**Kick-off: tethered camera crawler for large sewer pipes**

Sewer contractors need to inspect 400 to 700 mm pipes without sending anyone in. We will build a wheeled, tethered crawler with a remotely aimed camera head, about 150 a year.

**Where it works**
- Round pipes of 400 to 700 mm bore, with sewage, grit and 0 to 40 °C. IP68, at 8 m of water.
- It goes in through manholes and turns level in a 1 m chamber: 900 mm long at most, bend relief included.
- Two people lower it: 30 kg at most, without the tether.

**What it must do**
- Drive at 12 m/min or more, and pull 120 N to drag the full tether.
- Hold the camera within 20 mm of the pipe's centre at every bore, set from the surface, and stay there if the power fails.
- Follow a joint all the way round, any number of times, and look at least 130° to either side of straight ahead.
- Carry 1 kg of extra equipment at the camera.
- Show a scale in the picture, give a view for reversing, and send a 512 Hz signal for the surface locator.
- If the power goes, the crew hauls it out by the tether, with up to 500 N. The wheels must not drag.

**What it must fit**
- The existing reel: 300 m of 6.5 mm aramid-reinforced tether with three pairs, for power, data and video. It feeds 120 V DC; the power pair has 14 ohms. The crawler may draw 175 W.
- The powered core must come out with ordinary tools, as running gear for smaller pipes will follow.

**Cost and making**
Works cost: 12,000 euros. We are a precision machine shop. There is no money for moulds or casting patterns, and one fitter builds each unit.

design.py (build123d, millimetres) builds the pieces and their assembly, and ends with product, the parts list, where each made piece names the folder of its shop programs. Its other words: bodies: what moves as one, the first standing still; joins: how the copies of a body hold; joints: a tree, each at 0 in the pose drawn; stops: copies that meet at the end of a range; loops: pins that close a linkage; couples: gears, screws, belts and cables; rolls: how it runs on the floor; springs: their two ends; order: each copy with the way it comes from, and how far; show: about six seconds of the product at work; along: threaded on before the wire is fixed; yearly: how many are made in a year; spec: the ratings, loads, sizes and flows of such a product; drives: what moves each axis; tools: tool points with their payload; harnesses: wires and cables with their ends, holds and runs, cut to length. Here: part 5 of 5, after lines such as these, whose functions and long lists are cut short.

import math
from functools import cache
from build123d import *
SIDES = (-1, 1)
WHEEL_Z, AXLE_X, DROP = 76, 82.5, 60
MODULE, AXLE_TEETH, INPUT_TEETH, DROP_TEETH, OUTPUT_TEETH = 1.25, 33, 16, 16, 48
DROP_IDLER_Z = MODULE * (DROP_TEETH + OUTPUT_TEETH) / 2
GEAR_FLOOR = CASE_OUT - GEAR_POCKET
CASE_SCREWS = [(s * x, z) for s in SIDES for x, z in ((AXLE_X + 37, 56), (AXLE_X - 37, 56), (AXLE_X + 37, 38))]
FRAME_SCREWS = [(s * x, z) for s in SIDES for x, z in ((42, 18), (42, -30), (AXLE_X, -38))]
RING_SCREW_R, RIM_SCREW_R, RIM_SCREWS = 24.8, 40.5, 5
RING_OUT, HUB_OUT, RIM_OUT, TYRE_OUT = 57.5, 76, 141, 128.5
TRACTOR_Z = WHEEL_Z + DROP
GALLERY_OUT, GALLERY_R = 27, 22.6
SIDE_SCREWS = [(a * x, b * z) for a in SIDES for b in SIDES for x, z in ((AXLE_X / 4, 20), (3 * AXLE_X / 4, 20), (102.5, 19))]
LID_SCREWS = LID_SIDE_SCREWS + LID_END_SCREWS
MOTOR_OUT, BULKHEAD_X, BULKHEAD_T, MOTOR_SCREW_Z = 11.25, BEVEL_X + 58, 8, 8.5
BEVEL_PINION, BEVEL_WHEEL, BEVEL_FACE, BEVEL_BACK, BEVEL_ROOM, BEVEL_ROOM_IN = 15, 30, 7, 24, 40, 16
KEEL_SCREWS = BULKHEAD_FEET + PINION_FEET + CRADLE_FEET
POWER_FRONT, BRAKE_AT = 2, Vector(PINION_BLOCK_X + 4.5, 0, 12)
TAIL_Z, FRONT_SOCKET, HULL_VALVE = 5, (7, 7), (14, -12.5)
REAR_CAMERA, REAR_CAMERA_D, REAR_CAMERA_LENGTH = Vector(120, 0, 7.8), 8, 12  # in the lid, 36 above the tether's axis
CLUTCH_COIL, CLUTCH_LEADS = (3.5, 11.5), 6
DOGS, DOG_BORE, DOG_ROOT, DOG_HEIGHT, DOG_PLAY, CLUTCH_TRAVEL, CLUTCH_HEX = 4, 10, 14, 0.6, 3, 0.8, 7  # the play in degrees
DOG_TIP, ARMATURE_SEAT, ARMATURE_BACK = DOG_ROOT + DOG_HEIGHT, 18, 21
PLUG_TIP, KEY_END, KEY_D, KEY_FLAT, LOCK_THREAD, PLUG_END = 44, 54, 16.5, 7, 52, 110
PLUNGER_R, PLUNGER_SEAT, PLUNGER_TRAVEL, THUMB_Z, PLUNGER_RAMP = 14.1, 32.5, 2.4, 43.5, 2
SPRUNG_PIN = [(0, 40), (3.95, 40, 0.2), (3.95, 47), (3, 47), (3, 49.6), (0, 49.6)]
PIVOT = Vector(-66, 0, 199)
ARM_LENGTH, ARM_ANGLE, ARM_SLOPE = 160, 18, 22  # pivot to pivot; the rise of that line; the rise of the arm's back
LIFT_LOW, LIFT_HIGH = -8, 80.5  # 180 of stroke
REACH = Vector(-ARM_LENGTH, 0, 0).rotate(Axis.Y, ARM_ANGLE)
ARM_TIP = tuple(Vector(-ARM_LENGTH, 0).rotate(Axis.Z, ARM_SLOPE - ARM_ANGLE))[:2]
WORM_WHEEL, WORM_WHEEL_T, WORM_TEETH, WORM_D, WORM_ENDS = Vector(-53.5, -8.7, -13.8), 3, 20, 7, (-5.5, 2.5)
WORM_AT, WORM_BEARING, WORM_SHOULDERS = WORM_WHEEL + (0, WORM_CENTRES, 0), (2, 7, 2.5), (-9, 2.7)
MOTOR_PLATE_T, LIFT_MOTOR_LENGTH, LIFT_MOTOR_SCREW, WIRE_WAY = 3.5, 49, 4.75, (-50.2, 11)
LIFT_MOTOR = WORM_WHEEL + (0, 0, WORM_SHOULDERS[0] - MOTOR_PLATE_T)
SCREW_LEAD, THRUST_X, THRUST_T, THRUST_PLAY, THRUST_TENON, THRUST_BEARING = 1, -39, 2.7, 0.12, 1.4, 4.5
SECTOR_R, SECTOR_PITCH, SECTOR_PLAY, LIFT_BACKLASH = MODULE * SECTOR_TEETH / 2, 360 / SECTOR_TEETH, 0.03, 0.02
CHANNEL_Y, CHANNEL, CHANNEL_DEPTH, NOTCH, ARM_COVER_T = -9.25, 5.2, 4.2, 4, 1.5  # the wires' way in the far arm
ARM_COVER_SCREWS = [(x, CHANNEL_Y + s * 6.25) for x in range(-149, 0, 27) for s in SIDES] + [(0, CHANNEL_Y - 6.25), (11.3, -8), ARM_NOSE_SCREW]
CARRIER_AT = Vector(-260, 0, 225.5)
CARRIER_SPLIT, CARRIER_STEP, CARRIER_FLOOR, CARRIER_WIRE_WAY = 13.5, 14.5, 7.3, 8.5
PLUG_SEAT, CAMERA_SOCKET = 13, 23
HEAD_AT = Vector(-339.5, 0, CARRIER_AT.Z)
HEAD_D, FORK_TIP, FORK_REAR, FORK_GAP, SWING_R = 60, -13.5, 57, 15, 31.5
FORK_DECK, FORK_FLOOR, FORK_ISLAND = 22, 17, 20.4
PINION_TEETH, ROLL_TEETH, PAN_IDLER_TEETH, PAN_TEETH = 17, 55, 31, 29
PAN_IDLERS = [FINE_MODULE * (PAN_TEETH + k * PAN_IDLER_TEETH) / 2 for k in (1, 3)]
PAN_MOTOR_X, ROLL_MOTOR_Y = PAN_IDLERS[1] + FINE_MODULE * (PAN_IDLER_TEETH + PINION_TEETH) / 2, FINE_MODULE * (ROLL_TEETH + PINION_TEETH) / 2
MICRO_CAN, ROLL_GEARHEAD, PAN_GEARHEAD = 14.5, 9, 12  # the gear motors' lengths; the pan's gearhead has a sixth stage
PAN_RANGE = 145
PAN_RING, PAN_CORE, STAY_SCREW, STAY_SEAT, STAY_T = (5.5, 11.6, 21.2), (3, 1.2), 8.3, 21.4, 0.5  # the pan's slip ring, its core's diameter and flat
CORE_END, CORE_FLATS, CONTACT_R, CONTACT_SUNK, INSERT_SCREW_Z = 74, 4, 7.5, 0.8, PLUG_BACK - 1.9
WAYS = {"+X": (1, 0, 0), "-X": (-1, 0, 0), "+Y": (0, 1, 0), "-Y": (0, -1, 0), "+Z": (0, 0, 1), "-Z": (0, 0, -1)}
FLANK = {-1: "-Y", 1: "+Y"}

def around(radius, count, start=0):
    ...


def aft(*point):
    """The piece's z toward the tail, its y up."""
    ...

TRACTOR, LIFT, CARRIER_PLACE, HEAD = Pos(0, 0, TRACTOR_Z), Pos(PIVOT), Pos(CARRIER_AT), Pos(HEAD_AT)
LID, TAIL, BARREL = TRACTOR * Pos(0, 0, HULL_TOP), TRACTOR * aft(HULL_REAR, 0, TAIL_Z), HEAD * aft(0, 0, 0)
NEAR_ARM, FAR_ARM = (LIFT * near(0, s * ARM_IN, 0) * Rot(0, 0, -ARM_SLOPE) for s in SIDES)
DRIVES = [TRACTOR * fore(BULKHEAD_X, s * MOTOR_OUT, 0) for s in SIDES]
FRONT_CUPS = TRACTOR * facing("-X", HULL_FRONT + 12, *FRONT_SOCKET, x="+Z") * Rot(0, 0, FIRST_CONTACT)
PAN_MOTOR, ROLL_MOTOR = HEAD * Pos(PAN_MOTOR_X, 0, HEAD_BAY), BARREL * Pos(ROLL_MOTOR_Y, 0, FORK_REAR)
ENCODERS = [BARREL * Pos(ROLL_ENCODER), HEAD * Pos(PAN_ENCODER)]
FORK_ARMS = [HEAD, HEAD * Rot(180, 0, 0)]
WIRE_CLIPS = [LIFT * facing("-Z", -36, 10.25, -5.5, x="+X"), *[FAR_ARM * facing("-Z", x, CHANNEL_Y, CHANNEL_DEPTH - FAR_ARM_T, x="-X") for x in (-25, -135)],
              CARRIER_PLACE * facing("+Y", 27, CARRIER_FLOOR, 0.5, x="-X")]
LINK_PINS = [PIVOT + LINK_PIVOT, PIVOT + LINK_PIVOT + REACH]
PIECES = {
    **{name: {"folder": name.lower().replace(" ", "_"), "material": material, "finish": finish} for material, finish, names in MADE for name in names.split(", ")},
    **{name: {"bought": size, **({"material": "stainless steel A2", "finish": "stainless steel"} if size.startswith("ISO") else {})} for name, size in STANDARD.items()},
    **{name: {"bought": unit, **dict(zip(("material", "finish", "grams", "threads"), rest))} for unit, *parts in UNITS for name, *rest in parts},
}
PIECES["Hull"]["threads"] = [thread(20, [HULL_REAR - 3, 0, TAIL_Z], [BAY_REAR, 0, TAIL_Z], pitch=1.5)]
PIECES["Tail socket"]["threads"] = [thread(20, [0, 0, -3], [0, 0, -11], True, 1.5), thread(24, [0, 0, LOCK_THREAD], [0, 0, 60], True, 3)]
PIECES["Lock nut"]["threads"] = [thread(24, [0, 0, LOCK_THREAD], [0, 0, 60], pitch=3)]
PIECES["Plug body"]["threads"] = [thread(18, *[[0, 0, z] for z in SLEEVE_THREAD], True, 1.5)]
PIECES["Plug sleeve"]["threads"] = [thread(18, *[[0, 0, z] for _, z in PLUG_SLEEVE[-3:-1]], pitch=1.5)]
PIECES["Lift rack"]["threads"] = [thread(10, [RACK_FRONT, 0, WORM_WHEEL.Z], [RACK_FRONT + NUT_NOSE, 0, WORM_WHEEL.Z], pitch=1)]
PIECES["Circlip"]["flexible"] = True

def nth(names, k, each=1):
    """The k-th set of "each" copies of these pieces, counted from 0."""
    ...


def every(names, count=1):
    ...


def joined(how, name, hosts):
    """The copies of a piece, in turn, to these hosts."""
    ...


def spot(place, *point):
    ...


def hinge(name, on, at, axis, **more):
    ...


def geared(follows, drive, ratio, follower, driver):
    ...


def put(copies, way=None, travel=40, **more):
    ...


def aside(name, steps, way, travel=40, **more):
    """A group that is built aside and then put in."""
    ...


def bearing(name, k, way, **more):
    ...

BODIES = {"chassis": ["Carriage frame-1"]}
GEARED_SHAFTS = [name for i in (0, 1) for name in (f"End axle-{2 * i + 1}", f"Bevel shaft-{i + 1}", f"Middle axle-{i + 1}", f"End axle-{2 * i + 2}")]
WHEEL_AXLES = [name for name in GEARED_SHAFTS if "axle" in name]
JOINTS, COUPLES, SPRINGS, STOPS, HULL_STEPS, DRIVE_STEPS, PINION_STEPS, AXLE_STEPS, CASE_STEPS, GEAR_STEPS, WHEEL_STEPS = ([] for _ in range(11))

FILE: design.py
for i, (s, side) in enumerate(zip(SIDES, ("left", "right"))):
    way, back = FLANK[s], FLANK[-s]
    wheels, drops = [f"{side} wheels", f"{side} rear wheel"], [f"{side} front drop idler", f"{side} rear drop idler"]
    train = [f"{side} {name}" for name in ("front axle", "bevel shaft", "middle axle", "idler", "rear axle")]
    front, bevel, middle, rear = (nth("Axle gear, Axle bearing inner", 4 * i + k) for k in range(4))
    members = [front + nth("Hull bearing inner", 3 * i), bevel + nth("Bevel shaft, Bevel bearing inner, Bevel wheel, Bevel shim, Bevel screw", i),
               middle + nth("Hull bearing inner", 3 * i + 1) + nth("Middle axle", i), nth("Axle idler, Idler bush", i), rear + nth("Hull bearing inner", 3 * i + 2)]
    gears = [copies[0] for copies in members]
    for k, name in enumerate(train):
        BODIES[name] = members[k]
        JOINTS.append(hinge(name, "chassis", ((k - 2) * AXLE_X / 2, s * GALLERY_OUT, TRACTOR_Z), "+Y"))
    BODIES[f"{side} motor"] = (nth("Drive motor shaft, Clutch rotor, Clutch washer, Clutch spring, Pinion shaft, Bevel pinion", i)
                               + nth("Pinion bearing inner", i, 2))  # with the clutch engaged
    BODIES[f"{side} clutch"] = nth("Clutch armature", i)
    JOINTS.append(hinge(f"{side} motor", "chassis", (BULKHEAD_X, s * MOTOR_OUT, TRACTOR_Z), "+X"))
    JOINTS.append({"name": f"{side} clutch", "type": "slide", "on": f"{side} motor", "moves": f"{side} clutch", "at": spot(DRIVES[i], 0, 0, ARMATURE_SEAT), "axis": [-1, 0, 0],
                   "range": [0, CLUTCH_TRAVEL]})
    SPRINGS.append({"copy": f"Clutch spring-{i + 1}", "from": [f"{side} motor", spot(DRIVES[i], 0, 0, DOG_ROOT + 0.5)], "to": [f"{side} clutch", spot(DRIVES[i], 0, 0, ARMATURE_SEAT)]})
    STOPS += [{"joint": f"{side} clutch", "at": at, "between": nth(f"Clutch armature, {other}", i)} for at, other in ((0, "Clutch rotor"), (CLUTCH_TRAVEL, "Pinion shaft"))]
    for k, x in enumerate((-AXLE_X, AXLE_X)):
        n = 2 * i + k
        BODIES[train[4 * k]] += nth("End axle, Input gear, Axle cap, Axle screw", n)
        BODIES[drops[k]] = nth("Drop idler, Drop bush", n)
        BODIES[wheels[k]] = nth("Wheel shaft, Output gear, Frame bearing inner, Wheel bearing inner, Hub, Tyre, Inner tube, Rim ring, Wheel cap, Wheel screw", n) + nth("Rim screw", n, RIM_SCREWS)
        JOINTS += [hinge(drops[k], "chassis", (x, s * GEAR_FLOOR, WHEEL_Z + DROP_IDLER_Z), "+Y"), hinge(wheels[k], "chassis", (x, s * RING_OUT, WHEEL_Z), "+Y")]
        WHEEL_STEPS += aside(f"wheel {n + 1}", [put(nth("Hub", n)), put(nth("Tyre, Inner tube", n), way, 50), put(nth("Rim ring", n), way), put(nth("Rim screw", n, RIM_SCREWS), way)], way, 60)
        WHEEL_STEPS += [put(nth("Wheel cap", n), way), put(nth("Wheel screw", n), way)]
    COUPLES += [geared(drops[0], wheels[0], -OUTPUT_TEETH / DROP_TEETH, *nth("Drop idler, Output gear", 2 * i)),
                geared(train[0], drops[0], -DROP_TEETH / INPUT_TEETH, *nth("Input gear, Drop idler", 2 * i)),
                *[geared(train[k + 1], train[k], -1, gears[k + 1], gears[k]) for k in range(4)],
                geared(drops[1], train[4], -INPUT_TEETH / DROP_TEETH, *nth("Drop idler, Input gear", 2 * i + 1)),
                geared(wheels[1], drops[1], -DROP_TEETH / OUTPUT_TEETH, *nth("Output gear, Drop idler", 2 * i + 1)),
                geared(f"{side} motor", train[1], -s * BEVEL_WHEEL / BEVEL_PINION, *nth("Bevel pinion, Bevel wheel", i))]
    HULL_STEPS += [bearing("Bevel", i, way), put(nth("Idler pin", i) + nth("Side dowel", i, 2), way)]
    DRIVE_STEPS += [put(nth("Drive motor, Drive motor shaft", i), "+X"), put(nth("Drive motor screw", i, 2), "-X"),
                    *[put(copy, "-X") for copy in nth("Clutch pot, Clutch coil, Clutch rotor, Clutch washer, Clutch spring, Clutch armature", i)]]
    PINION_STEPS += [*aside(f"{side} pinion shaft", [put(nth("Pinion shaft", i)), bearing("Pinion", 2 * i + 1, "-X")], "+X"), bearing("Pinion", 2 * i, "-X"),
                     put(nth("Bevel pinion", i), "-X")]
    AXLE_STEPS += aside(f"{side} idler gear", [put(nth("Axle idler", i)), put(nth("Idler bush", i), way)], way)
    for n in range(4 * i, 4 * i + 4):
        name = GEARED_SHAFTS[n]
        inboard = ([bearing("Hull", WHEEL_AXLES.index(name), back)] if name in WHEEL_AXLES
                   else [put(nth("Bevel shim", i), back), put(nth("Bevel wheel", i), back), put(nth("Bevel screw", i), "+Z")])
        AXLE_STEPS += aside(f"geared shaft {n + 1}", [put(name), put(nth("Axle gear", n), back), *inboard, bearing("Axle", n, way)], way)
    AXLE_STEPS += [put(nth("Side gasket", i), way), put(nth("Side cover", i), way), put(nth("Side screw", i, len(SIDE_SCREWS)), way),
                   put(nth("Axle O-ring", i, 3), way), put(nth("Axle seal", i, 3), way), put(nth("Nose O-ring", i, 2), way)]
    CASE_STEPS += aside(f"{side} gear case", [put(nth("Gear case", i)), put(nth("Drop pin", i, 2), back), put(nth("Hook", i), back), put(nth("Hook washer", i, 2), way),
                                              put(nth("Hook screw", i, 2), way), put(nth("Axle guard", i), way), put(nth("Guard screw", i, 2), way)], way)
    GEAR_STEPS += [put(nth("Input gear", i, 2), way), put(nth("Axle cap", i, 2), way), put(nth("Axle screw", i, 2), way), put(nth("Cover dowel", i, 2), way)]
    for n in (2 * i, 2 * i + 1):
        GEAR_STEPS += aside(f"drop idler {n + 1}", [put(nth("Drop idler", n)), put(nth("Drop bush", n), way)], way)
        GEAR_STEPS += aside(f"wheel shaft {n + 1}", [put(nth("Wheel shaft", n)), put(nth("Output gear", n), back), bearing("Frame", n, back), bearing("Wheel", n, way, travel=70)], way)
    outputs = [put(nth("Lobed cover", i))]  # it slides on and off over the bearings' outer rings
    for n in (2 * i, 2 * i + 1):
        outputs += [*aside(f"output {n + 1}", [put(nth("Output ring", n)), put(nth("Output O-ring", n), back), put(nth("Wheel O-ring", n), way),
                                               put(nth("Wheel seal", n), way)], way),
                    put(nth("Ring screw", n, 4), back)]
    GEAR_STEPS += [*aside(f"{side} lobed cover", outputs, way, 70), put(nth("Cover screw", i, len(CASE_SCREWS + FRAME_SCREWS)), way)]

BODIES |= {
    "arms": every("Near arm, Far arm, Arm cover, Arm O-ring, Pivot shaft, Shaft head O-ring, Lift sector, Arm washer, Arm screw, Latch, Eye bolt, Pivot pin, Pin O-ring, Pin screw")
    + every("Arm cover screw", len(ARM_COVER_SCREWS)) + ["Small pivot O-ring-3", "Wire clip-2", "Wire clip-3"],
    "level link": ["Level link-1", *every("Link bush", 2)],
    "rack": ["Lift rack-1", "Ball nut-1"],
    "lead screw": every("Lead screw, Thrust nut, Worm wheel, Disc springs, Slip nut") + every("Thrust bearing runner, Friction washer", 2),
    "worm": ["Worm shaft-1", "Worm-1", "Pinion-4", *every("Worm bearing inner", 2)],
    "lift motor": ["Lift motor shaft-1", "Pinion-3"],
    "lock pin": ["Sprung pin-1", "Thumb pin-1"],
    "carrier": every("Carrier, Carrier cover, Carrier gasket, Camera socket, Near collar, Far collar, Lower collar screw, Upper collar screw, Camera plug, Camera plug O-ring, "
                     "Camera key, Camera insert, Insert O-ring, Contact board, Roll gear, Bearing spacer, Slip ring core") + every("Carrier screw", 4)
    + every("Roll bearing outer, Insert screw", 2) + nth("Link pin, Fill valve, Small bush, Small pivot O-ring", 1) + ["Small bush-3", "Wire clip-4"],
    "head": every("Fork, Spindle, Circlip, Slip ring case, Rear cone, Roll seal, Cone gasket, Pan stop, Roll motor, Pan motor, Head board, Gear cover, Wire cover, Service cover, "
                  "Service screw, Head valve, Valve plate, Valve screw, Pan ring core, Pan stay, Stay screw") + every("Cone screw, Lamp screw, Lamp sleeve, Lamp washer", 4)
    + every("Fork cover screw", 8) + every("Roll bearing inner, Spindle screw, Roll motor screw, Pan motor screw, Pan pin, Pan bearing outer, Pan seal, Head board screw, Fork gasket, "
                                           "Fork plug, Lamp board, Lamp cap, Lamp O-ring, Encoder", 2),
    "roll motor": ["Roll motor shaft-1", "Pinion-1"],
    "pan motor": ["Pan motor shaft-1", "Pinion-2"],
    "front pan idler": ["Pan idler-1"],
    "rear pan idler": ["Pan idler-2"],
    "lens": every("Lens body, Lens gasket, Lens cap, Zoom block, Ring board, Light ring, Bezel, Window, Gear trunnion, Hollow trunnion, Pan ring case")
    + every("Pan bearing inner, Zoom screw, Laser", 2) + every("Lens cap screw", 4),
}
JOINTS += [
    hinge("lift", "chassis", PIVOT, "+Y", moves="arms", range=[LIFT_LOW - ARM_ANGLE, LIFT_HIGH - ARM_ANGLE]),
    hinge("carrier", "arms", PIVOT + REACH, "+Y"),
    hinge("level link", "chassis", LINK_PINS[0], "+Y"),
    {"name": "rack", "type": "slide", "on": "chassis", "moves": "rack", "at": list(PIVOT + (0, WORM_WHEEL.Y, WORM_WHEEL.Z)), "axis": [1, 0, 0]},
    hinge("lead screw", "chassis", PIVOT + WORM_WHEEL, "+X"),
    hinge("worm", "chassis", PIVOT + WORM_AT, "+Z"),
    hinge("lift motor", "chassis", PIVOT + LIFT_MOTOR, "+Z"),
    {"name": "lock pin", "type": "slide", "on": "chassis", "moves": "lock pin", "at": list((TAIL * Pos(0, PLUNGER_R, THUMB_Z)).position), "axis": [-1, 0, 0],
     "range": [0, PLUNGER_TRAVEL]},
    hinge("rotation", "carrier", HEAD_AT + (70, 0, 0), "+X", moves="head"),
    hinge("roll motor", "head", HEAD_AT + (FORK_REAR, ROLL_MOTOR_Y, 0), "+X"),
    hinge("pan", "head", HEAD_AT, "+Z", moves="lens", range=[-PAN_RANGE, PAN_RANGE]),
    *[hinge(name, "head", HEAD_AT + (x, 0, FORK_ISLAND), "+Z") for name, x in zip(("front pan idler", "rear pan idler", "pan motor"), (*PAN_IDLERS, PAN_MOTOR_X))],
]
COUPLES += [
    geared("rack", "lift", -math.radians(SECTOR_R), "Lift rack-1", "Lift sector-1"),
    geared("lead screw", "rack", -360 / SCREW_LEAD, "Lead screw-1", "Ball nut-1"),
    geared("worm", "lead screw", -WORM_TEETH, "Worm-1", "Worm wheel-1"),
    geared("lift motor", "worm", -1, "Pinion-3", "Pinion-4"),
    geared("roll motor", "rotation", ROLL_TEETH / PINION_TEETH, "Pinion-1", "Roll gear-1"),
    geared("front pan idler", "pan", -PAN_TEETH / PAN_IDLER_TEETH, "Pan idler-1", "Gear trunnion-1"),
    geared("rear pan idler", "front pan idler", -1, "Pan idler-2", "Pan idler-1"),
    geared("pan motor", "rear pan idler", -PAN_IDLER_TEETH / PINION_TEETH, "Pinion-2", "Pan idler-2"),
]
JOINS = [  # pins that close a sealed room are pressed in wet with sealant; lip seals are drawn at their seats' size
    *joined("press", "Cover dowel", 4 * ["Carriage frame-1"]), *joined("press", "Drop pin", sorted(2 * every("Gear case", 2))), *joined("press", "Drop bush", every("Drop idler", 4)),
    *joined("press", "Frame bearing inner", every("Wheel shaft", 4)), *joined("press", "Wheel bearing inner", every("Wheel shaft", 4)),
    *joined("press", "Wheel seal", every("Output ring", 4)), *joined("press", "Axle seal", sorted(3 * every("Side cover", 2))), *joined("press", "Side dowel", 4 * ["Hull-1"]),
    *joined("press", "Axle bearing inner", GEARED_SHAFTS), *joined("press", "Hull bearing inner", WHEEL_AXLES), *joined("press", "Bevel bearing outer", 2 * ["Hull-1"]),
    *joined("press", "Pinion bearing inner", sorted(2 * every("Pinion shaft", 2))), *joined("press", "Bevel pinion", every("Pinion shaft", 2)),
    *joined("press", "Idler pin", 2 * ["Hull-1"]), *joined("press", "Idler bush", every("Axle idler", 2)), ["Converter-1", "Power board-1", "solder"],
    ["Gap pad-1", "Converter-1", "glue"], *joined("press", "Clutch pot", 2 * ["Bulkhead-1"]), *joined("glue", "Clutch coil", every("Clutch pot", 2)),
    *joined("glue", "Clutch rotor", every("Drive motor shaft", 2)),
    *joined("press", "Post insert", 2 * ["Coil cradle-1"]), *joined("press", "Foot insert", 2 * ["Coil cradle-1"]),  # melted in
    ["Locating coil-1", "Coil cradle-1", "glue"], ["Front socket-1", "Hull-1", "glue"], ["Reversing camera-1", "Lid-1", "glue"],
    ["Thumb pin-1", "Sprung pin-1", "press"], ["Tail insert-1", "Tail socket-1", "glue"], ["Plug insert-1", "Plug body-1", "glue"], ["Bend boot-1", "Plug sleeve-1", "glue"],
    ["Boot band-1", "Bend boot-1", "crimp"], ["Potting-1", "Anchor cup-1", "glue"], ["Lift sector-1", "Pivot shaft-1", "glue"],
    *joined("press", "Base dowel", 2 * ["Lift base-1"]), ["Camera key-1", "Carrier-1", "glue"],
    *joined("press", "Worm bearing outer", ["Motor plate-1", "Lift base-1"]), ["Worm-1", "Worm shaft-1", "press"],
    *joined("press", "Small bush", ["Lift base-1", "Carrier-1", "Carrier cover-1"]), ["Large bush-1", "Lift base-1", "press"], ["Pivot shaft-1", "Far arm-1", "press"],
    ["Pivot pin-1", "Far arm-1", "press"], *joined("press", "Link bush", 2 * ["Level link-1"]), *joined("press", "Link pin", ["Lift base-1", "Carrier-1"]),
    *joined("glue", "Wire clip", ["Lift base-1", "Far arm-1", "Far arm-1", "Carrier-1"]), *joined("glue", "Encoder", ["Spindle-1", "Fork-1"]),
    ["Camera socket-1", "Carrier-1", "glue"], ["Near collar-1", "Carrier-1", "clamp"], ["Near collar-1", "Camera plug-1", "clamp"],
    ["Contact board-1", "Camera insert-1", "glue"], ["Slip ring case-1", "Spindle-1", "glue"], ["Roll gear-1", "Camera plug-1", "press"],
    *joined("press", "Roll bearing outer", 2 * ["Camera plug-1"]),
    *joined("glue", "Pinion", ["Roll motor shaft-1", "Pan motor shaft-1", "Lift motor shaft-1", "Worm shaft-1"]),
    *joined("press", "Pan pin", 2 * ["Fork-1"]), *joined("press", "Pan bearing outer", 2 * ["Fork-1"]),
    ["Gear trunnion-1", "Lens body-1", "press"], ["Hollow trunnion-1", "Lens body-1", "press"],
    *joined("glue", "Lamp board", 2 * ["Fork-1"]), *joined("solder", "Laser", 2 * ["Ring board-1"]),
    ["Pan stop-1", "Fork-1", "glue"], ["Pan ring case-1", "Hollow trunnion-1", "glue"],
    ["Ring board-1", "Lens body-1", "glue"], ["Light ring-1", "Lens body-1", "glue"], ["Bezel-1", "Light ring-1", "glue"], ["Window-1", "Bezel-1", "glue"],
]
JOINS += [  # not glue, but thread locker on what turns, and non-setting sealant on faces and threads that lead into a sealed room
    *joined("glue", "Wheel screw", every("Wheel shaft", 4)), *joined("glue", "Axle screw", every("End axle", 4)), *joined("glue", "Bevel screw", every("Bevel wheel", 2)),
    *joined("glue", "Rim screw", sorted(RIM_SCREWS * every("Hub", 4))), *joined("glue", "Ring screw", sorted(4 * every("Output ring", 4))), ["Arm screw-1", "Pivot shaft-1", "glue"],
    ["Tail socket-1", "Hull-1", "glue"], ["Plug sleeve-1", "Plug body-1", "glue"], *joined("glue", "Keel screw", len(KEEL_SCREWS) * ["Hull-1"]),
    *joined("glue", "Floor screw", 2 * ["Lift block-1"]), ["Ball nut-1", "Lift rack-1", "glue"], ["Thrust nut-1", "Lead screw-1", "glue"], ["Slip nut-1", "Lead screw-1", "glue"],
    *joined("glue", "Front cover screw", 2 * ["Lift base-1"] + 2 * ["Lift block-1"]), *joined("glue", "Head board screw", 2 * ["Fork-1"]),
    *joined("glue", "Zoom screw", 2 * ["Lens body-1"]), ["Pin screw-1", "Near arm-1", "glue"],
    *joined("glue", "Lobed cover", every("Gear case", 2)), *joined("glue", "Lobed cover", 2 * ["Carriage frame-1"]), *joined("glue", "Gear case", 2 * ["Carriage frame-1"]),
]
ARM_BACK = tuple(Vector(0, 0, 1).rotate(Axis.Y, ARM_SLOPE))

TRACTOR_STEPS = [
    put("Hull-1"), *HULL_STEPS, *aside("drives", [put("Bulkhead-1"), *DRIVE_STEPS, *aside("pinions", [put("Pinion block-1"), *PINION_STEPS], "-X")], "+Z", 70),
    put(every("Keel screw", 4), "-Z"), put("Brake resistor-1", "+Z"), put("Resistor screw-1", "+Z"), *AXLE_STEPS,
    *aside("tail", [put("Tail socket-1"), put("Tail O-ring-1", "-X"), put("Lock spring-1", "+X"), put("Sprung pin-1", "+X"), put("Thumb pin-1", "+Z"), put("Tail insert-1", "+X")], "+X"),
    put("Fill valve-1", "+X", 25), put("Front socket-1", "-X"),
    *aside("coil", [put("Coil cradle-1"), put(every("Post insert", 2), "+Z"), put(every("Foot insert", 2), "-Z"), put("Locating coil-1", "-X", 50)], "+Z", 70),
    put(nth("Keel screw", 2, 2), "-Z"), put("Control board-1", "+Z", 50), *aside("power", [put("Power board-1"), put("Converter-1", "+Z"), put("Gap pad-1", "+Z")], "+Z", 50),
    put(every("Control board screw, Power board screw", 4), "+Z", 50),
    *aside("lid", [put("Lid-1"), put("Reversing camera-1", "+X"), put("Lid O-ring-1", "-Z")], "+Z"), put(every("Lid screw", len(LID_SCREWS)), "+Z"),
]
BOOM_STEPS = [  # the base lies open side up: the sector is set and the wires are threaded in plain view
    put("Lift base-1"), put("Small pivot O-ring-1", "-Y"), put("Small bush-1", "-Y"), put("Wire clip-1, Base dowel-1, Base dowel-2", "-Z"), put("Lift sector-1", "-Z"),
    *aside("link", [put("Level link-1"), put(every("Link bush", 2), "+Y")], "+Z"), put("Link pin-1", "+Y"),
    *aside("carrier", [put("Carrier-1"), put("Small bush-2", "-Y"), put("Camera socket-1, Camera key-1", "-X"), put("Wire clip-4", "+Y")], "-X", 60),
    put("Link pin-2", "+Y"), put("Carrier gasket-1", "+Y"),
    *aside("carrier cover", [put("Carrier cover-1"), put("Small pivot O-ring-2", "+Y"), put("Small bush-3, Fill valve-2", "+Y")], "+Y"), put(every("Carrier screw", 4), "+Y"),
    # The O-ring is stretched over the shaft's window by hand, and goes into its seat with the shaft.
    *aside("far arm", [put("Far arm-1"), put("Shaft head O-ring-1, Small pivot O-ring-3", "+Y"), put("Pivot shaft-1, Pivot pin-1", "+Y", 60), put("Wire clip-2, Wire clip-3", "+Y"),
                       put("Large bush-1", "-Y", 55), put("Large pivot O-ring-1, Pin O-ring-1", "-Y", 55)], "+Y", 55),
    *aside("near arm", [put("Near arm-1"), put("Latch-1", ARM_BACK), put("Eye bolt-1", ARM_BACK)], "-Y"), put("Arm washer-1", "-Y"), put("Arm screw-1", "-Y"),
    put("Pin screw-1", tuple(-Vector(ARM_BACK))), put("Arm O-ring-1", "+Y"), put("Arm cover-1", "+Y"), put(every("Arm cover screw", len(ARM_COVER_SCREWS)), "+Y"),
    put("Base O-ring-1", "-Z"), bearing("Worm", 1, "-Z"),
]
THRUST_BEARINGS = [nth("Thrust bearing seat, Thrust bearing runner", k) for k in (0, 1)]
SCREW_STEPS = [put("Lead screw-1, Ball nut-1"), put("Lift rack-1", "+X"), put(THRUST_BEARINGS[0], "-X"), put("Thrust plate-1", "-X"), put(THRUST_BEARINGS[1], "-X"),
               *[put(copy, "-X") for copy in ("Thrust nut-1", "Friction washer-1", "Worm wheel-1", "Friction washer-2", "Disc springs-1", "Slip nut-1")]]
LIFT_STEPS = [
    put("Lift block-1"),
    *aside("lift drive", [put("Motor plate-1"), bearing("Worm", 0, "+Z"), put("Lift motor-1, Lift motor shaft-1", "-Z"), put(every("Lift motor screw", 2), "+Z"), put("Pinion-3", "+Z"),
                          *aside("worm", [put("Worm shaft-1"), put("Worm-1", "+Z"), put("Pinion-4", "-Z")], "+Z"), *aside("lead screw", SCREW_STEPS, "-Y")], "+Z", 70),
    *aside("boom", BOOM_STEPS, "+Z"), put("Base screw-1", path=[[0, 0, -26], [25, 0, 0]]), put(every("Floor screw", 2), "-Z"),
    put("Lift board-1", "+X"), put(every("Lift board screw", 2), "+X"), put("Front cover-1", "-X"), put(every("Front cover screw", 4), "-X"),
]
CAMERA_STEPS = [
    put("Fork-1"), bearing("Pan", 0, "+Z"), bearing("Pan", 1, "-Z"), put(every("Pan pin", 2), "+Z"),
    put("Pan seal-1", path=[[0, 0, -6], [-30, 0, 0]]), put("Pan seal-2", path=[[0, 0, 6], [-30, 0, 0]]),
    *aside("lens housing", [put("Lens body-1"), put("Zoom block-1", "+X"), put(every("Zoom screw", 2), "+Z"), put("Lens gasket-1", "+X"), put("Lens cap-1", "+X"),
                            put(every("Lens cap screw", 4), "+X")], "-X", 50),
    put("Gear trunnion-1", "+Z"), put("Hollow trunnion-1", "-Z"), put("Pan ring case-1, Pan ring core-1", "-Z"), put("Pan stay-1", "-Z"), put("Stay screw-1", "-Z"), put("Pan stop-1", "-Z"),
    *aside("ring", [put("Ring board-1"), put(every("Laser", 2), "-X")], "-X"), put("Light ring-1", "-X"), put("Bezel-1", "-X"), put("Window-1", "-X"), put("Encoder-2", "+Z"),
    put("Pan motor-1, Pan motor shaft-1", "-Z", 55), put(every("Pan motor screw", 2), "+Z"), put("Pinion-2", "+Z"), put("Pan idler-1", "+Z"), put("Pan idler-2", "+Z"),
    *aside("spindle", [put("Spindle-1"), put("Roll motor-1, Roll motor shaft-1", "-X"), put(every("Roll motor screw", 2), "+X"), put("Pinion-1", "+X"),
                       put("Slip ring case-1, Slip ring core-1", "-X"), put("Encoder-1", "-X")], "+X"),
    put(every("Spindle screw", 2), "+X"), put("Cone gasket-1", "+X"),
    *aside("camera plug", [put("Camera plug-1"), bearing("Roll", 0, "+X"), put("Bearing spacer-1", "+X"), bearing("Roll", 1, "+X"), put("Camera plug O-ring-1", "+X"),
                           *aside("cone", [put("Rear cone-1"), put("Roll seal-1", "+X")], "-X"), put("Roll gear-1", "-X")], "+X"),
    put(every("Cone screw", 4), "+X"), put("Circlip-1", "+X"), *aside("camera insert", [put("Camera insert-1"), put("Insert O-ring-1", "+X"), put("Contact board-1", "+X")], "+X"),
    put("Insert screw-1", "-Y"), put("Insert screw-2", "+Y"), put("Head board-1", "-Z"), put(every("Head board screw", 2), "-Z"), put(every("Lamp O-ring", 2), "-X"),
    put(every("Lamp board", 2), "-X"), put(every("Lamp cap", 2), "-X"), *[put(every(name, 4), "-X") for name in ("Lamp sleeve", "Lamp washer", "Lamp screw")],
    put("Fork gasket-1", "+Z"), put("Gear cover-1", "+Z"), put(nth("Fork cover screw", 0, 4), "+Z"),
    put("Fork gasket-2", "-Z"), put("Wire cover-1", "-Z"), put(nth("Fork cover screw", 1, 4), "-Z"),
    put("Service cover-1, Head valve-1, Fork plug-1, Fork plug-2", "-Y"), put("Valve plate-1", "-Y"), put("Service screw-1, Valve screw-1", "-Y"),
]
PLUG_STEPS = [  # boot, sleeve and nut hang on the tether, pushed back, while the cup is filled and the insert is soldered
    put("Anchor cup-1"), put("Tether gland-1", "+X"), put("Potting-1", in_place="poured"), put("Plug body-1", "-X"), put("Plug O-ring-1", "-X"), put("Plug insert-1", "-X"),
    put("Lock nut-1", "+X", 90), put("Sleeve O-ring-1", "+X", 50), put("Plug sleeve-1", "+X", 50), put("Bend boot-1", "+X"), put("Boot band-1", "+X", 120),
]

# ---------------------------------------------------------------- wiring
# Rails. The reel feeds a fixed 120 V, isolated from earth. The tether (14 ohms in 300 m) leaves 94 V at full load (175 W, 1.9 A) and 120 V at none; then a 2.5 A fuse.
#   The feed has a plug of its own, and a corner of the power board that stands 3 mm off all other copper.
#   The hull is bonded to the crawler's ground by a screw of that board. A feed wire that touches it, or a wet plug, upsets the board's leak divider, and the reel cuts the feed.
#   CAN and video leave by a 250 V current blocker and a clamp in each wire. The reel's stop button cuts the feed: every drive stops and both clutches open.
#   24 V 10 A, from the isolated converter (43 to 154 V in), which is cooled through the lid. The tether's drop shifts neither CAN nor video.
#   On it: two drive motors (2.7 A each, a DRV8316 and a 3.5 A fuse each, with their Hall sensors on the Drive harnesses) and two clutches (0.17 A each, one switch, a 0.75 A fuse).
#   From 27 V a chopper puts what the motors give back into the brake resistor (Brake harness; 73 W while on, 22 W when the reel hauls). The controller reads the rail and can let the bridges coast.
#   12 V 3 A, made on the power board: reversing camera (0.5 A fuse), and the bus (2 A fuse; power, CAN and video, a pair each) to the control, lift and head boards.
#   Control board: locating coil (Coil harness), inclination and pressure. Lift board, on the front socket's spring contacts: lift motor (0.8 A, DRV8231A), its encoder, pressure.
#   Its motor plug has six ways and its Arm plug seven, the last one empty, so that they can't be swapped.
#   Head board, behind a 1 A fuse, the Arm harness, contact board and slip ring: roll and pan motors (0.17 A each, a DRV8231A each), an encoder at each train, lamps,
#   pressure and gravity; through the pan's slip ring the zoom block, ring light and lasers. 3.3 V 0.5 A: a step-down module on each board, for its controller, sensors and encoders.
# The rotation takes its zero from the head's gravity sensor. Lift and pan find theirs at their stops and count on their encoders
BUS, BUS_COLOURS = "+12V GND CANH CANL VIDEO VIDEO_RET", "red black violet orange white grey"
ARM_BUS = BUS.replace("+12V", "+12V_ARM")
FEED, SIGNALS = "+120V RETURN", "LINE_H LINE_L VIDEO_P VIDEO_N"
TETHER = f"{FEED} {SIGNALS}"  # three twisted pairs: feed, CAN and video
LENS, LENS_COLOURS = "+12V GND VIDEO VIDEO_RET ZOOM +12V LAMPS LASERS", "red black white blue yellow orange grey violet"
DRIVE, DRIVE_COLOURS = "{0}_U {0}_V {0}_W +3V3 GND {0}_HA {0}_HB {0}_HC", "red black white orange blue yellow brown grey"


def plug(board, number):
    return {"board": board, "ref": f"J{number}"}


def leads(unit, at, out, row="+Y", pitch=0.8):
    return {"on": unit, "by": "lead", "at": at, "out": WAYS[out], "row": WAYS[row], "pitch": pitch}


def cups(insert, place, out, radius=2.4, count=6, by="solder"):
    """The solder cups of a contact insert, or leads that leave a unit in a ring."""
    return {"on": insert, "by": by, "at": spot(place, 0, 0, 0), "out": WAYS[out], "pins": {str(k + 1): spot(place, *p, 0) for k, p in enumerate(around(radius, count))}}


def wires(nets, first, second, power, signal, amps, pins=range(1, 9), colours=BUS_COLOURS, loaded=2):
    """Pin to pin; the first wires carry the load."""
    return [[net, f"{first}.{pin}", f"{second}.{k + 1}", f"{power if k < loaded else signal} {colour}", amps if k < loaded else 0.03]
            for k, (net, pin, colour) in enumerate(zip(nets.split(), pins, colours.split()))]


def link(name, after, first, second, way, *wiring, holds=None, **cover):
    """A harness of one run."""
    return {"name": name, "after": after, "ends": {"a": first, "b": second}, "holds": holds or {}, "runs": [{"via": ["a", *way, "b"], **cover}],
            "wires": wires(wiring[0], "a", "b", *wiring[1:])}


FINE_WIRE, FLEX_WIRE = "AWG32 PTFE", "AWG32 flex PTFE"
HARNESSES = [
    {"name": "Tether", "after": "Tether gland-1",
     "ends": {"plug": {**cups("Plug insert-1", TAIL * Pos(0, 0, PLUG_TIP + 8), "+X"), "after": "Plug insert-1"}, "reel": {"by": "open", "at": [800, -93, 37], "out": [-0.9, 0.35, 0.2]}},
     "holds": {"anchor": {"by": "Potting-1", "at": spot(TAIL, 0, 0, 117), "along": [1, 0, 0], "after": "Potting-1"},
               "boot": {"by": "Bend boot-1", "at": spot(TAIL, 0, 0, 294), "along": [1, 0, 0], "after": "Boot band-1"}},
     "runs": [["plug", 64, "anchor", 177, "boot"], {"via": ["boot", 398, [483, -3, 139], [537, -12, 123], [605, -28, 95], [681, -50, 67], "reel"], "cover": "orange conduit 8.5"}],
     "cables": [{"kind": "6x0.25 aramid-reinforced camera cable in twisted pairs", "d": 6.5, "colour": "orange", "from": "plug", "to": "reel",
                 "cores": [[net, str(k + 1), str(k + 1), colour + " 0.75 mm2" * (k < 2), 1.9 if k < 2 else 0.03]
                           for k, (net, colour) in enumerate(zip(TETHER.split(), BUS_COLOURS.split()))]}]},
    {"name": "Tail", "after": "@power",
     "ends": {"feed": {**plug("Power board-1", 1), "fitted_in_place": True}, "signals": {**plug("Power board-1", 8), "fitted_in_place": True},
              "tail": cups("Tail insert-1", TAIL * Pos(0, 0, PLUG_TIP - 8), "-X", by="lead")},
     "holds": {"fork": {"at": spot(TRACTOR, 126, 0, TAIL_Z), "along": [1, 0, 0]}},
     "runs": [["tail", 55, "fork"], {"via": ["feed", 55, spot(TRACTOR, 105, -11, 35), spot(TRACTOR, 110, -7, 26), spot(TRACTOR, 116, -3, 11), "fork"], "cover": "sleeve"},
              ["signals", 50, spot(TRACTOR, 106, 6, 33.5), spot(TRACTOR, 111, 4, 26), spot(TRACTOR, 116, 2, 11), "fork"]],
     "wires": [[net, pin, f"tail.{k + 1}", f"{'AWG22' if k < 2 else 'AWG26'} PTFE {colour}", 1.9 if k < 2 else 0.03]
               for k, (net, pin, colour) in enumerate(zip(TETHER.split(), ("feed.1", "feed.3", *[f"signals.{n + 1}" for n in range(4)]), BUS_COLOURS.split()))]},
    *[link(f"{side} drive", "@power", {**plug("Power board-1", 2 + i), "keyed": "a label"}, leads(f"Drive motor-{i + 1}", spot(TRACTOR, 107.5, s * 9.5, 11), "+Z", pitch=1),
           [50, spot(TRACTOR, 98, y, 36), spot(TRACTOR, 108, 0.8 * y, 28)], DRIVE.format(side[0]), "AWG24 PTFE", "AWG28 PTFE", 2.7, range(1, 9), DRIVE_COLOURS, 3)
      for i, (s, side, y) in enumerate(zip(SIDES, ("Left", "Right"), (-3, 14)))],
    *[link(f"{side} clutch", "@power", {**plug("Power board-1", 4 + i), "fitted_in_place": True}, leads(f"Clutch coil-{i + 1}", spot(DRIVES[i], 0, 9.45, CLUTCH_LEADS), "+Z"),
           [37, spot(TRACTOR, 1, s * 16.5, 30), spot(TRACTOR, -1, s * 14.5, 21), spot(TRACTOR, 5, s * 12.5, 15)], "+24V_CLUTCH CLUTCH", "AWG28 PTFE", None, 0.17)
      for i, (s, side) in enumerate(zip(SIDES, ("Left", "Right")))],
    link("Brake", "@power", plug("Power board-1", 9), {**leads("Brake resistor-1", spot(TRACTOR, BRAKE_AT + (12.2, 0, 2.5)), "+X", pitch=5.08), "by": "solder"},
         [50, spot(TRACTOR, 1, -9.5, 34.5), spot(TRACTOR, -3, -9.5, 23), spot(TRACTOR, 4, -8, 15), spot(TRACTOR, 6, -3, 14.5)], "+24V BRAKE", "AWG24 PTFE", None, 1.5),
    link("Reversing camera", "@power", plug("Power board-1", 7), leads("Reversing camera-1", spot(LID, REAR_CAMERA - (REAR_CAMERA_LENGTH, 0, 0)), "-X"),
         [64, spot(TRACTOR, 81, 10, 33), spot(TRACTOR, 92, 10, 29), spot(TRACTOR, 93, 4, 27), spot(TRACTOR, 85, 3.5, 32), spot(TRACTOR, 96, 2, 40)], "+12V_REAR GND VIDEO_REAR", "AWG30 PTFE", "AWG30 PTFE", 0.1),
    link("Bus", "@power", plug("Power board-1", 6), plug("Control board-1", 1), [35, spot(TRACTOR, 1, 2, 34), spot(TRACTOR, -8, 1, 32), spot(TRACTOR, -16, 0, 34)],
         BUS, "AWG24 PTFE", "AWG28 PTFE", 1.7),
    link("Front", "Control board-1", {**plug("Control board-1", 2), "fitted_in_place": True}, cups("Front socket-1", FRONT_CUPS, "+X"),
         [50, spot(TRACTOR, -78, 3, 33), spot(TRACTOR, -85, 6, 18)], BUS, "AWG24 PTFE", "AWG28 PTFE", 1.6),
    link("Coil", "Control board-1", plug("Control board-1", 3), leads("Locating coil-1", spot(TRACTOR, -80, -3, -1.8), "+Z", "+X"),
         [45, spot(TRACTOR, -77, -8, 31), spot(TRACTOR, -81, -7, 18)], "COIL_M1 COIL_M2", "AWG28 PTFE", None, 0.1),
    link("Lift motor", "Lift board-1", plug("Lift board-1", 2), leads("Lift motor-1", spot(LIFT, LIFT_MOTOR + (0, 6.5, 5.8 - LIFT_MOTOR_LENGTH)), "+Y", "+Z", 0.75),
         [19, spot(LIFT, -53, 8, -70)], "LIFT_M1 LIFT_M2 +3V3 GND LIFT_A LIFT_B", "AWG30 PTFE", FINE_WIRE, 0.8),
    link("Arm", "Wire clip-1", {**plug("Lift board-1", 3), "fitted_in_place": True, "after": "Lift board-1"},
         {**cups("Camera socket-1", CARRIER_PLACE * aft(PLUG_SEAT + 4, CARRIER_WIRE_WAY, 0), "+X", 0.9, by="lead"), "after": "Camera socket-1"},
         [53, spot(LIFT, *WIRE_WAY, -35), spot(LIFT, *WIRE_WAY, -20), "base", 90, spot(LIFT, -17, 10, -15.5), spot(LIFT, -3, 8.6, -5), spot(LIFT, 0, 14, 0), spot(LIFT, 0, 21, 0),
          spot(FAR_ARM, -4, -3.4, -6), spot(FAR_ARM, -12, CHANNEL_Y, -6), "shoulder", 110, "wrist", 70, spot(FAR_ARM, -155, -10.5, -6.3), spot(FAR_ARM, *ARM_TIP, -2),
          spot(FAR_ARM, *ARM_TIP, 5), spot(CARRIER_PLACE, 38, 8.5, 17), "carrier", 11], ARM_BUS, "AWG30 flex PTFE", FLEX_WIRE, 0.7, cover="sleeve",
         holds={name: {"by": f"Wire clip-{k + 1}", "at": spot(place, 0, 0, 2), "along": list(Plane(place).x_dir), "after": f"Wire clip-{k + 1}"}
                for k, (name, place) in enumerate(zip(("base", "shoulder", "wrist", "carrier"), WIRE_CLIPS))}),
    link("Contacts", "@camera insert", {**plug("Contact board-1", 2), "out": WAYS["-X"], "after": "Contact board-1"}, cups("Slip ring core-1", BARREL * Pos(0, 0, CORE_END), "+X", 1, by="lead"),
         [17], BUS, "AWG30 PTFE", "AWG30 PTFE", 0.7),
    link("Slip ring", "Head board-1", plug("Head board-1", 1), leads("Slip ring case-1", spot(HEAD, 58, 0, 0), "-X"),
         [30, spot(HEAD, 46, -6, -16), spot(HEAD, 51.5, -3, -6)], BUS, "AWG30 PTFE", FINE_WIRE, 0.7),
    {"name": "Head motors", "after": "Head board-1",
     "ends": {"board": plug("Head board-1", 2), "roll": leads("Roll motor-1", spot(HEAD, 38, ROLL_MOTOR_Y, -6), "-Z", "+X", 0.7),
              "pan": leads("Pan motor-1", spot(PAN_MOTOR, 2, 2, -PAN_GEARHEAD - MICRO_CAN), "-Z", pitch=0.7),
              "roll encoder": cups("Encoder-1", ENCODERS[0], "-X", 0.6, 4, "lead"), "pan encoder": cups("Encoder-2", ENCODERS[1], "-Z", 0.6, 4, "lead")},
     "runs": [["board", 25, spot(HEAD, 45, 9, -15.5), "roll"], ["board", 13, spot(HEAD, 45.5, 3, -15.5), "pan"],
              ["board", 50, spot(HEAD, 46, 4, -15.5), spot(HEAD, 41, -6, -12), spot(HEAD, 42, -16, -5), "roll encoder"],
              ["board", 45, spot(HEAD, 46, 7, -15.5), spot(HEAD, 40, 9.5, -2), "pan encoder"]],
     "wires": [wire for name, motor, encoder in (("roll", (1, 2), (5, 6, 3, 4)), ("pan", (9, 10), (5, 6, 7, 8)))
               for wire in wires("{0}_M1 {0}_M2".format(name.upper()), "board", name, FINE_WIRE, None, 0.17, motor)
               + wires("+3V3 GND {0}_A {0}_B".format(name.upper()), "board", f"{name} encoder", FINE_WIRE, FINE_WIRE, 0.03, encoder, "violet orange white grey")]},
    link("Pan ring", "Head board-1", {**plug("Head board-1", 3), "fitted_in_place": True}, cups("Pan ring core-1", FORK_ARMS[1] * Pos(0, 0, STAY_SEAT + 1), "-Z", 0.85, 8, "lead"),
         [16, spot(HEAD, 3.5, 0, -25.3)], LENS, FINE_WIRE, FINE_WIRE, 0.2, range(1, 9), LENS_COLOURS, 8),
    {"name": "Lens", "after": "Pan ring case-1",
     "ends": {"case": cups("Pan ring case-1", FORK_ARMS[1] * Pos(0, 0, PAN_RING[1]), "+Z", 0.85, 8, "lead"),
              "zoom": {**leads("Zoom block-1", spot(HEAD, -6, 4.5, -7), "-Z", pitch=1), "by": "solder"}, "ring": {**plug("Ring board-1", 1), "out": WAYS["+X"], "after": "Ring board-1"}},
     "runs": [["case", 11, "zoom"], ["case", 13, spot(HEAD, -4, -1, -8.8), "ring"]],
     "wires": wires("+12V GND VIDEO VIDEO_RET ZOOM", "case", "zoom", FINE_WIRE, FINE_WIRE, 0.17, colours=LENS_COLOURS)
     + wires("+12V LAMPS LASERS", "case", "ring", FINE_WIRE, FINE_WIRE, 0.2, (6, 7, 8), "orange grey violet")},
    link("Upper lamp", "Lamp board-1", plug("Head board-1", 4), {**plug("Lamp board-1", 1), "out": WAYS["+X"]},
         [135, *[spot(HEAD, *p) for p in ((24, -8, -25), (43, -9, -24.5), (47, -11, -16), (45, -10, 15), (38, -11, 19.5), (-6, -10, 19))]],
         "+12V LAMPS", "AWG30 PTFE", None, 0.07, cover="sleeve"),
    link("Lower lamp", "Lamp board-2", plug("Head board-1", 5), {**plug("Lamp board-2", 1), "out": WAYS["+X"]},
         [37, spot(HEAD, 13, 8, -24.5), spot(HEAD, -6, 10, -19)], "+12V LAMPS", "AWG30 PTFE", None, 0.07, cover="sleeve"),
]

product = {
    "name": "Sewer inspection crawler with carriage, lift and pan-and-rotate camera",
    "yearly": 150,
    "pieces": PIECES,
    "bodies": BODIES,
    "joins": JOINS,
    "joints": JOINTS,
    "loops": [{"between": ["level link", "carrier"], "at": list(LINK_PINS[1]), "axis": [0, 1, 0]}],
    "couples": COUPLES,
    "springs": [*SPRINGS, {"copy": "Lock spring-1", "from": ["chassis", spot(TAIL, 0, PLUNGER_R, PLUNGER_SEAT)], "to": ["lock pin", spot(TAIL, 0, PLUNGER_R, SPRUNG_PIN[0][1])]}],
    "stops": STOPS + [{"joint": "lock pin", "at": at, "between": ["Thumb pin-1", "Tail socket-1"]} for at in (0, PLUNGER_TRAVEL)],
    "drives": [  # the drivers' current limits set the peaks
        *[{"joint": f"{side} wheels", "by": nth("Drive motor, Drive motor shaft", i), "rated": 9, "peak": 9.9, "speed": 190} for i, side in enumerate(("left", "right"))],
        {"joint": "lift", "by": every("Lift motor, Lift motor shaft"), "rated": 8, "peak": 8.8, "speed": 8},
        {"joint": "rotation", "by": every("Roll motor, Roll motor shaft"), "rated": 0.5, "peak": 0.8, "speed": 45},
        {"joint": "pan", "by": every("Pan motor, Pan motor shaft"), "rated": 0.35, "peak": 0.5, "speed": 45},
    ],
    # 1 kg on the carrier: a lamp, a profiler or a larger head
    "tools": [{"on": "Window-1", "at": list(HEAD_AT + (-26.5, 0, 0)), "payload_kg": 0}, {"on": "Carrier-1", "at": list(CARRIER_AT + (20, 0, 24.5)), "payload_kg": 1}],
    "rolls": {"along": [-1, 0, 0], "wheels": [[joint, f"Tyre-{k + 1}"] for k, joint in enumerate(("left wheels", "left rear wheel", "right wheels", "right rear wheel"))]},
    "harnesses": HARNESSES,
    "order": [*TRACTOR_STEPS, *CASE_STEPS, put("Carriage frame-1", "-Z"), put(every("Foot screw", 4), "+Z", 70), *GEAR_STEPS,
              put("Block gasket-1", "-X"), *aside("lift", LIFT_STEPS, "-X", 100), put(every("Block screw, Lower block screw", 2), "-X"),
              *aside("camera", CAMERA_STEPS, "-X"), put("Far collar-1", "+Y"), put("Near collar-1", "-Y"), put("Lower collar screw-1, Upper collar screw-1", "-Y"),
              *WHEEL_STEPS, *aside("tether plug", PLUG_STEPS, "+X")],
    "show": [{"move": {"roll": 200, "lift": -12}, "seconds": 1.5}, {"move": {"roll": 450, "lift": 50}, "seconds": 3}, {"move": {"pan": 90}, "seconds": 1.5},
             {"move": {"rotation": 360}, "seconds": 4, "steady": True}, {"move": {"pan": 0, "lift": 0, "roll": 0}, "seconds": 3}],
    "spec": {"grams": 26000, "volts": 120, "watts": 175, "ip": 68},
}
